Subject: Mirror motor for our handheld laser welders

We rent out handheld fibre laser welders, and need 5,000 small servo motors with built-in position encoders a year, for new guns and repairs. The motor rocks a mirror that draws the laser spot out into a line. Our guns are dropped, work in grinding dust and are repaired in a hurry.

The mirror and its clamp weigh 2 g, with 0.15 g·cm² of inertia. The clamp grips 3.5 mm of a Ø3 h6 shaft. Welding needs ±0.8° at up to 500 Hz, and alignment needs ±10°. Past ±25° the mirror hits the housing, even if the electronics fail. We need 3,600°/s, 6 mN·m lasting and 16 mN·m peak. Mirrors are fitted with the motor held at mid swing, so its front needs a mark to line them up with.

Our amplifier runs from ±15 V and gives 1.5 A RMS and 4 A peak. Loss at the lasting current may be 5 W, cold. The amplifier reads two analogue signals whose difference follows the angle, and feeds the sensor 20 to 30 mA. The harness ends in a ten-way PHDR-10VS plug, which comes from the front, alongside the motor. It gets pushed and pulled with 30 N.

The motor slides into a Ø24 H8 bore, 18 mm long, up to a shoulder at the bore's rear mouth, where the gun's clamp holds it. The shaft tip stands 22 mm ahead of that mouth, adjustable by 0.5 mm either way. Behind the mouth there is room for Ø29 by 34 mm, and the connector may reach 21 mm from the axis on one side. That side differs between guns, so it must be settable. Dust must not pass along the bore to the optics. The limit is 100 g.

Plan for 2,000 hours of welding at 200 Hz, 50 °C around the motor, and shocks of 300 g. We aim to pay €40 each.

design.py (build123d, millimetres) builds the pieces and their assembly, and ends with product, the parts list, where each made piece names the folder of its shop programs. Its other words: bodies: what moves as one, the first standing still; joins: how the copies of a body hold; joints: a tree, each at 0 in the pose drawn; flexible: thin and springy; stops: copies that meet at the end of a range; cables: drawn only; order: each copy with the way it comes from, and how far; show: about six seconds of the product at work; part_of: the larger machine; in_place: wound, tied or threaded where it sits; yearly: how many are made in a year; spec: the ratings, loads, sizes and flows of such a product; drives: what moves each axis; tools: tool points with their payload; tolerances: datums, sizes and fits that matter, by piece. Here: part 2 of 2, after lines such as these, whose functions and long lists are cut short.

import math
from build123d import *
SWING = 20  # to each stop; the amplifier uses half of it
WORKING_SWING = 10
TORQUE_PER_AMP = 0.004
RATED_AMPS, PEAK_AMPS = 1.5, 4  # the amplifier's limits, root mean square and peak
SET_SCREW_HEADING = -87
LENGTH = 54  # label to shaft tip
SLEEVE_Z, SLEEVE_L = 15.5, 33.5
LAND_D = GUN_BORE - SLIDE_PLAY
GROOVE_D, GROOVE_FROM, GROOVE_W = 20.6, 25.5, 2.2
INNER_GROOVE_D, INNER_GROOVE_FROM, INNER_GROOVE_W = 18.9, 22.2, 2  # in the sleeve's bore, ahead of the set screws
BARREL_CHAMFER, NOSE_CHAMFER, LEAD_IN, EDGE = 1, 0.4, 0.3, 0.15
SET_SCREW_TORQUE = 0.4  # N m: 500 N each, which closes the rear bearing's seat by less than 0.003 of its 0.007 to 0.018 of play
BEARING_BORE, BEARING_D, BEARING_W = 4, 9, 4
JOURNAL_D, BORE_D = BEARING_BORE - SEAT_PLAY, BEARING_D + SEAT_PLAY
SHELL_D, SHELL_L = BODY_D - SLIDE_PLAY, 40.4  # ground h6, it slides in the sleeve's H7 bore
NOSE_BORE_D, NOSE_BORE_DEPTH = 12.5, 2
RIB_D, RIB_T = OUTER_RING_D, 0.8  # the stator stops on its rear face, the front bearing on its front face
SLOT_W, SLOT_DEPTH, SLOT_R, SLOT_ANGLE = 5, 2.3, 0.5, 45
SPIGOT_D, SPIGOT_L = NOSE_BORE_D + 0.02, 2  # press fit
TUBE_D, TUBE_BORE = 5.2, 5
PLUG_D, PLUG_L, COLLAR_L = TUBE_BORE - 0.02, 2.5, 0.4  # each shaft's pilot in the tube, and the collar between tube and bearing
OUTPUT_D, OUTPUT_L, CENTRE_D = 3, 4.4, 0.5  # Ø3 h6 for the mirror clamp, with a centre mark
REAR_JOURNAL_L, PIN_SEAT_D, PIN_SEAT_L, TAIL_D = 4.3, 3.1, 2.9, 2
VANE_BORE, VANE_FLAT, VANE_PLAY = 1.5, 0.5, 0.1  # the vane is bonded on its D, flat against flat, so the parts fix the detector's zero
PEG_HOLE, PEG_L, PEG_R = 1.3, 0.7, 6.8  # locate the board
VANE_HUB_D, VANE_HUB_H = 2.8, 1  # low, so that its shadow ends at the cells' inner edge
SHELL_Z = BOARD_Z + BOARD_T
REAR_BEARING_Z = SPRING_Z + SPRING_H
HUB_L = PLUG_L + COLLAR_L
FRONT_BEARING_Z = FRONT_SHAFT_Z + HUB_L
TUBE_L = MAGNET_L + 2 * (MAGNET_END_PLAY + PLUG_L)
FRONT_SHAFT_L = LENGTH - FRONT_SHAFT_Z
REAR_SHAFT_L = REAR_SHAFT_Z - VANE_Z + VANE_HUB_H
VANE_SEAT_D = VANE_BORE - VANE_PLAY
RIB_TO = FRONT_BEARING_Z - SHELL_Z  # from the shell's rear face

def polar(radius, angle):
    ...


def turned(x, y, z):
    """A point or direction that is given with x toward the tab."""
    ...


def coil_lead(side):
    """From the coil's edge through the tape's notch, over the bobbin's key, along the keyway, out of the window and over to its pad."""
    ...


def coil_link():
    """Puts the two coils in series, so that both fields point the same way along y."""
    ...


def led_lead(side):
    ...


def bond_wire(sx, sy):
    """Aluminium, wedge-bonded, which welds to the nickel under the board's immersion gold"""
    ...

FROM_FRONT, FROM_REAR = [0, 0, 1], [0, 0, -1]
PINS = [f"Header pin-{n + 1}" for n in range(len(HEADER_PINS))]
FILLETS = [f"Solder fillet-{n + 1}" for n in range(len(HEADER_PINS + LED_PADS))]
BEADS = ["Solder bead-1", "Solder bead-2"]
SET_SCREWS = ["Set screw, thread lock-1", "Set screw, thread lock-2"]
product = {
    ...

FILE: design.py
    # The welder holds the stop circuit and the +-15 V servo amplifier, which feeds all rails through the header (3 A a pin):
    #   coil drive, 1.5 A lasting and 4 A peak (9 V cold, 11 V hot): two live pins -> fuse -> coil lead -> both coils in series, 2.2 ohm -> two return pins;
    #     the amplifier's current limit guards the coils from overload, and the fuse clears a short, also one to the shell
    #   LED feed, 20 to 30 mA, regulated on the cells' sum: one pin -> resistor -> LED leads -> LED -> ground pin
    #   encoder: bias on the chips' common cathode, with 100 nF to ground; diagonal cells -> bond wires -> outputs A and B
    #   shield: one pin -> the bare pads that the shell is screwed down on. There is no brake, and no cable crosses the joint.
    "cables": [
        *[coil_lead(side) for side in (1, -1)],
        coil_link(),
        *[led_lead(side) for side in (1, -1)],
        *[bond_wire(sx, sy) for sx in (1, -1) for sy in (1, -1)],
    ],
    # The coil leads trail behind the bobbin's key, the chips are wire-bonded once glued, and the LED gets its leads before it goes in.
    "order": [
        {"put": ["Shell-1"]},
        {"group": "winding", "steps": [
            {"put": ["Stator bobbin-1"]},
            {"put": ["Stator coil-1"], "from": turned(0, 1, 0), "travel": 6},
            {"put": ["Stator coil-2"], "from": turned(0, -1, 0), "travel": 6},
            {"put": ["Coil tape-1"], "in_place": "wound"}]},
        {"put": ["@winding"], "from": FROM_REAR, "travel": 36},
        {"put": ["Potting-1"], "in_place": "poured"},  # under vacuum, down the keyway, round a PTFE mandrel and with the window taped
        {"put": ["Bearing outer ring-1", "Bearing inner ring-1"], "from": FROM_FRONT, "travel": 8},
        {"put": ["Front ring-1"], "from": FROM_FRONT, "travel": 4},
        {"group": "rotor", "steps": [
            {"put": ["Rotor tube-1"]},
            {"put": ["Rotor magnet-1"], "from": FROM_FRONT, "travel": 25},  # not yet magnetised, against a depth pin; the tube's mouths are wiped clean
            {"put": ["Rear shaft-1"], "from": FROM_REAR, "travel": 5},  # its collar seats only when the lap is in
            {"put": ["Front shaft-1"], "from": FROM_FRONT, "travel": 4},  # once cured, the rotor is magnetised in a nest that takes the vane's flat
            {"put": ["Bearing outer ring-2", "Bearing inner ring-2"], "from": FROM_REAR, "travel": 13},
            {"put": ["Stop pin-1"], "from": turned(*polar(1, SLOT_ANGLE), 0), "travel": 9}]},
        {"put": ["@rotor"], "from": FROM_REAR, "travel": 48},
        {"put": ["Wave spring washer-1"], "from": FROM_REAR, "travel": 9},
        {"put": ["Stop block-1"], "from": FROM_REAR, "travel": 8},
        {"group": "detector", "steps": [
            {"put": ["Detector board-1"]},
            {"put": ["Header housing-1", *PINS], "from": FROM_FRONT, "travel": 5},
            {"put": FILLETS[:len(PINS)], "in_place": "poured"},
            {"put": ["Photo chip-1", "Photo chip-2"], "from": FROM_REAR, "travel": 3}]},
        {"put": ["@detector"], "from": FROM_REAR, "travel": 11},
        {"put": ["Encoder vane-1"], "from": FROM_REAR, "travel": 3},  # to its shoulder, and held against the shaft's flat until the epoxy has set
        {"put": ["Spacer-1"], "from": FROM_REAR, "travel": 5},
        {"group": "lamp", "steps": [
            {"put": ["Cap-1"]},
            {"put": ["LED-1"], "from": FROM_REAR, "travel": 5},
            {"put": ["Lead seal-1"], "in_place": "poured"}]},
        {"put": ["@lamp"], "from": FROM_REAR, "travel": 4},
        {"put": ["Cap screw, thread lock-1", "Cap screw, thread lock-2"], "from": FROM_REAR, "travel": 12},
        {"put": FILLETS[len(PINS):], "in_place": "poured"},
        {"put": BEADS, "from": FROM_REAR, "travel": 2},
        {"put": ["Label-1"], "from": FROM_REAR, "travel": 3},
        {"group": "mount", "steps": [
            {"put": ["Sleeve-1"]},
            {"put": ["Inner O-ring-1"], "from": FROM_FRONT, "travel": 14}]},
        {"put": ["@mount"], "from": FROM_FRONT, "travel": 40},
        {"put": SET_SCREWS, "from": [*polar(1, SET_SCREW_HEADING), 0], "travel": 6, "newton_metres": SET_SCREW_TORQUE},
        {"put": ["O-ring-1"], "from": FROM_FRONT, "travel": 14},
    ],
    "show": [
        {"move": {"swing": SWING}, "seconds": 0.8},
        {"move": {"swing": -SWING}, "seconds": 1.2},
        *[{"move": {"swing": side * WORKING_SWING}, "seconds": 0.4} for side in (1, -1) * 4],
        {"move": {"swing": 0}, "seconds": 0.6},
    ],
    "tolerances": {
        "Shell": {"general": "ISO 2768-fH", "datums": [[*polar(PEG_R, -SLOT_ANGLE), 0], [-SHELL_D / 2, 0, SHELL_L / 2]],
                  "features": [{"at": [-SHELL_D / 2, 0, SHELL_L / 2], "size": "h6", "ra": 0.8},
                               *[{"at": [-BORE_D / 2, 0, z - SHELL_Z + BEARING_W / 2], "size": "JS5", "position": 0.01, "ra": 0.4} for z in (REAR_BEARING_Z, FRONT_BEARING_Z)],
                               {"at": [NOSE_BORE_D / 2, 0, SHELL_L - NOSE_BORE_DEPTH / 2], "size": "H5"},
                               {"at": [-(RIB_D + BORE_D) / 4, 0, RIB_TO], "place": 0.03},
                               {"at": [*polar(PEG_R, SLOT_ANGLE), SLOT_DEPTH], "place": 0.03}]},
        "Front ring": {"general": "ISO 2768-fH", "features": [{"at": [SPIGOT_D / 2, 0, SPIGOT_L / 2], "size": "js5"}]},
        "Rotor tube": {"general": "ISO 2768-fH", "datums": [[(TUBE_D + TUBE_BORE) / 4, 0, -TUBE_L / 2]],
                       "features": [{"at": [0, 0, 0], "size": "H6"}, {"at": [(TUBE_D + TUBE_BORE) / 4, 0, TUBE_L / 2], "place": 0.02}]},
        "Front shaft": {"general": "ISO 2768-fH", "datums": [[(JOURNAL_D + TUBE_D) / 4, 0, HUB_L], [JOURNAL_D / 2, 0, HUB_L + BEARING_W / 2]],
                        "features": [{"at": [JOURNAL_D / 2, 0, HUB_L + BEARING_W / 2], "size": "js5", "ra": 0.2}, {"at": [OUTPUT_D / 2, 0, FRONT_SHAFT_L - OUTPUT_L / 2], "size": "h6", "ra": 0.4},
                                     {"at": [PLUG_D / 2, 0, PLUG_L / 2], "size": "h6"}, {"at": [(PLUG_D + TUBE_D) / 4, 0, PLUG_L], "place": 0.02}]},
        "Rear shaft": {"general": "ISO 2768-fH", "datums": [[(PLUG_D + TUBE_D) / 4, 0, -PLUG_L], [JOURNAL_D / 2, 0, -HUB_L - BEARING_W / 2]],
                       "features": [{"at": [JOURNAL_D / 2, 0, -HUB_L - BEARING_W / 2], "size": "js5", "ra": 0.2}, {"at": [-PLUG_D / 2, 0, -PLUG_L / 2], "size": "h6"},
                                    {"at": [-VANE_SEAT_D / 2, 0, VANE_HUB_H / 2 - REAR_SHAFT_L], "size": "js8"}, {"at": [(JOURNAL_D + TUBE_D) / 4, 0, -HUB_L], "place": 0.02},
                                    {"at": [-(VANE_SEAT_D + TAIL_D) / 4, 0, VANE_HUB_H - REAR_SHAFT_L], "place": 0.03},
                                    {"at": [VANE_FLAT, 0, VANE_HUB_H / 2 - REAR_SHAFT_L], "place": 0.02}]},
        "Encoder vane": {"features": [{"at": [-VANE_BORE / 2, 0, -VANE_HUB_H / 2], "size": [-0.035, 0.035]}]},
        "Sleeve": {"general": "ISO 2768-mK",
                   "features": [{"at": [0, 0, SLEEVE_L / 2], "size": "H7", "ra": 0.8},
                                {"at": [0, 0, (INNER_GROOVE_FROM + INNER_GROOVE_W + SLEEVE_L) / 2], "size": "H7", "ra": 0.8},
                                {"at": [INNER_GROOVE_D / 2, 0, INNER_GROOVE_FROM + INNER_GROOVE_W / 2], "size": "JS8"},
                                {"at": [GROOVE_D / 2, 0, GROOVE_FROM + GROOVE_W / 2], "size": "js8"},
                                {"at": [LAND_D / 2, 0, GROOVE_FROM - 2 * EDGE], "size": "h8"}, {"at": [LAND_D / 2, 0, SLEEVE_L - NOSE_CHAMFER - EDGE], "size": "h8"}]},
    },
    "spec": {
        "size": [None, None, LENGTH],
        "grams": 85,
        "volts": 15,  # the amplifier's rails
        "watts": 5,  # the coils' loss at the lasting current, cold
        "loads": [{"joint": "swing", "newton_metres": TORQUE_PER_AMP * PEAK_AMPS}],
    },
}
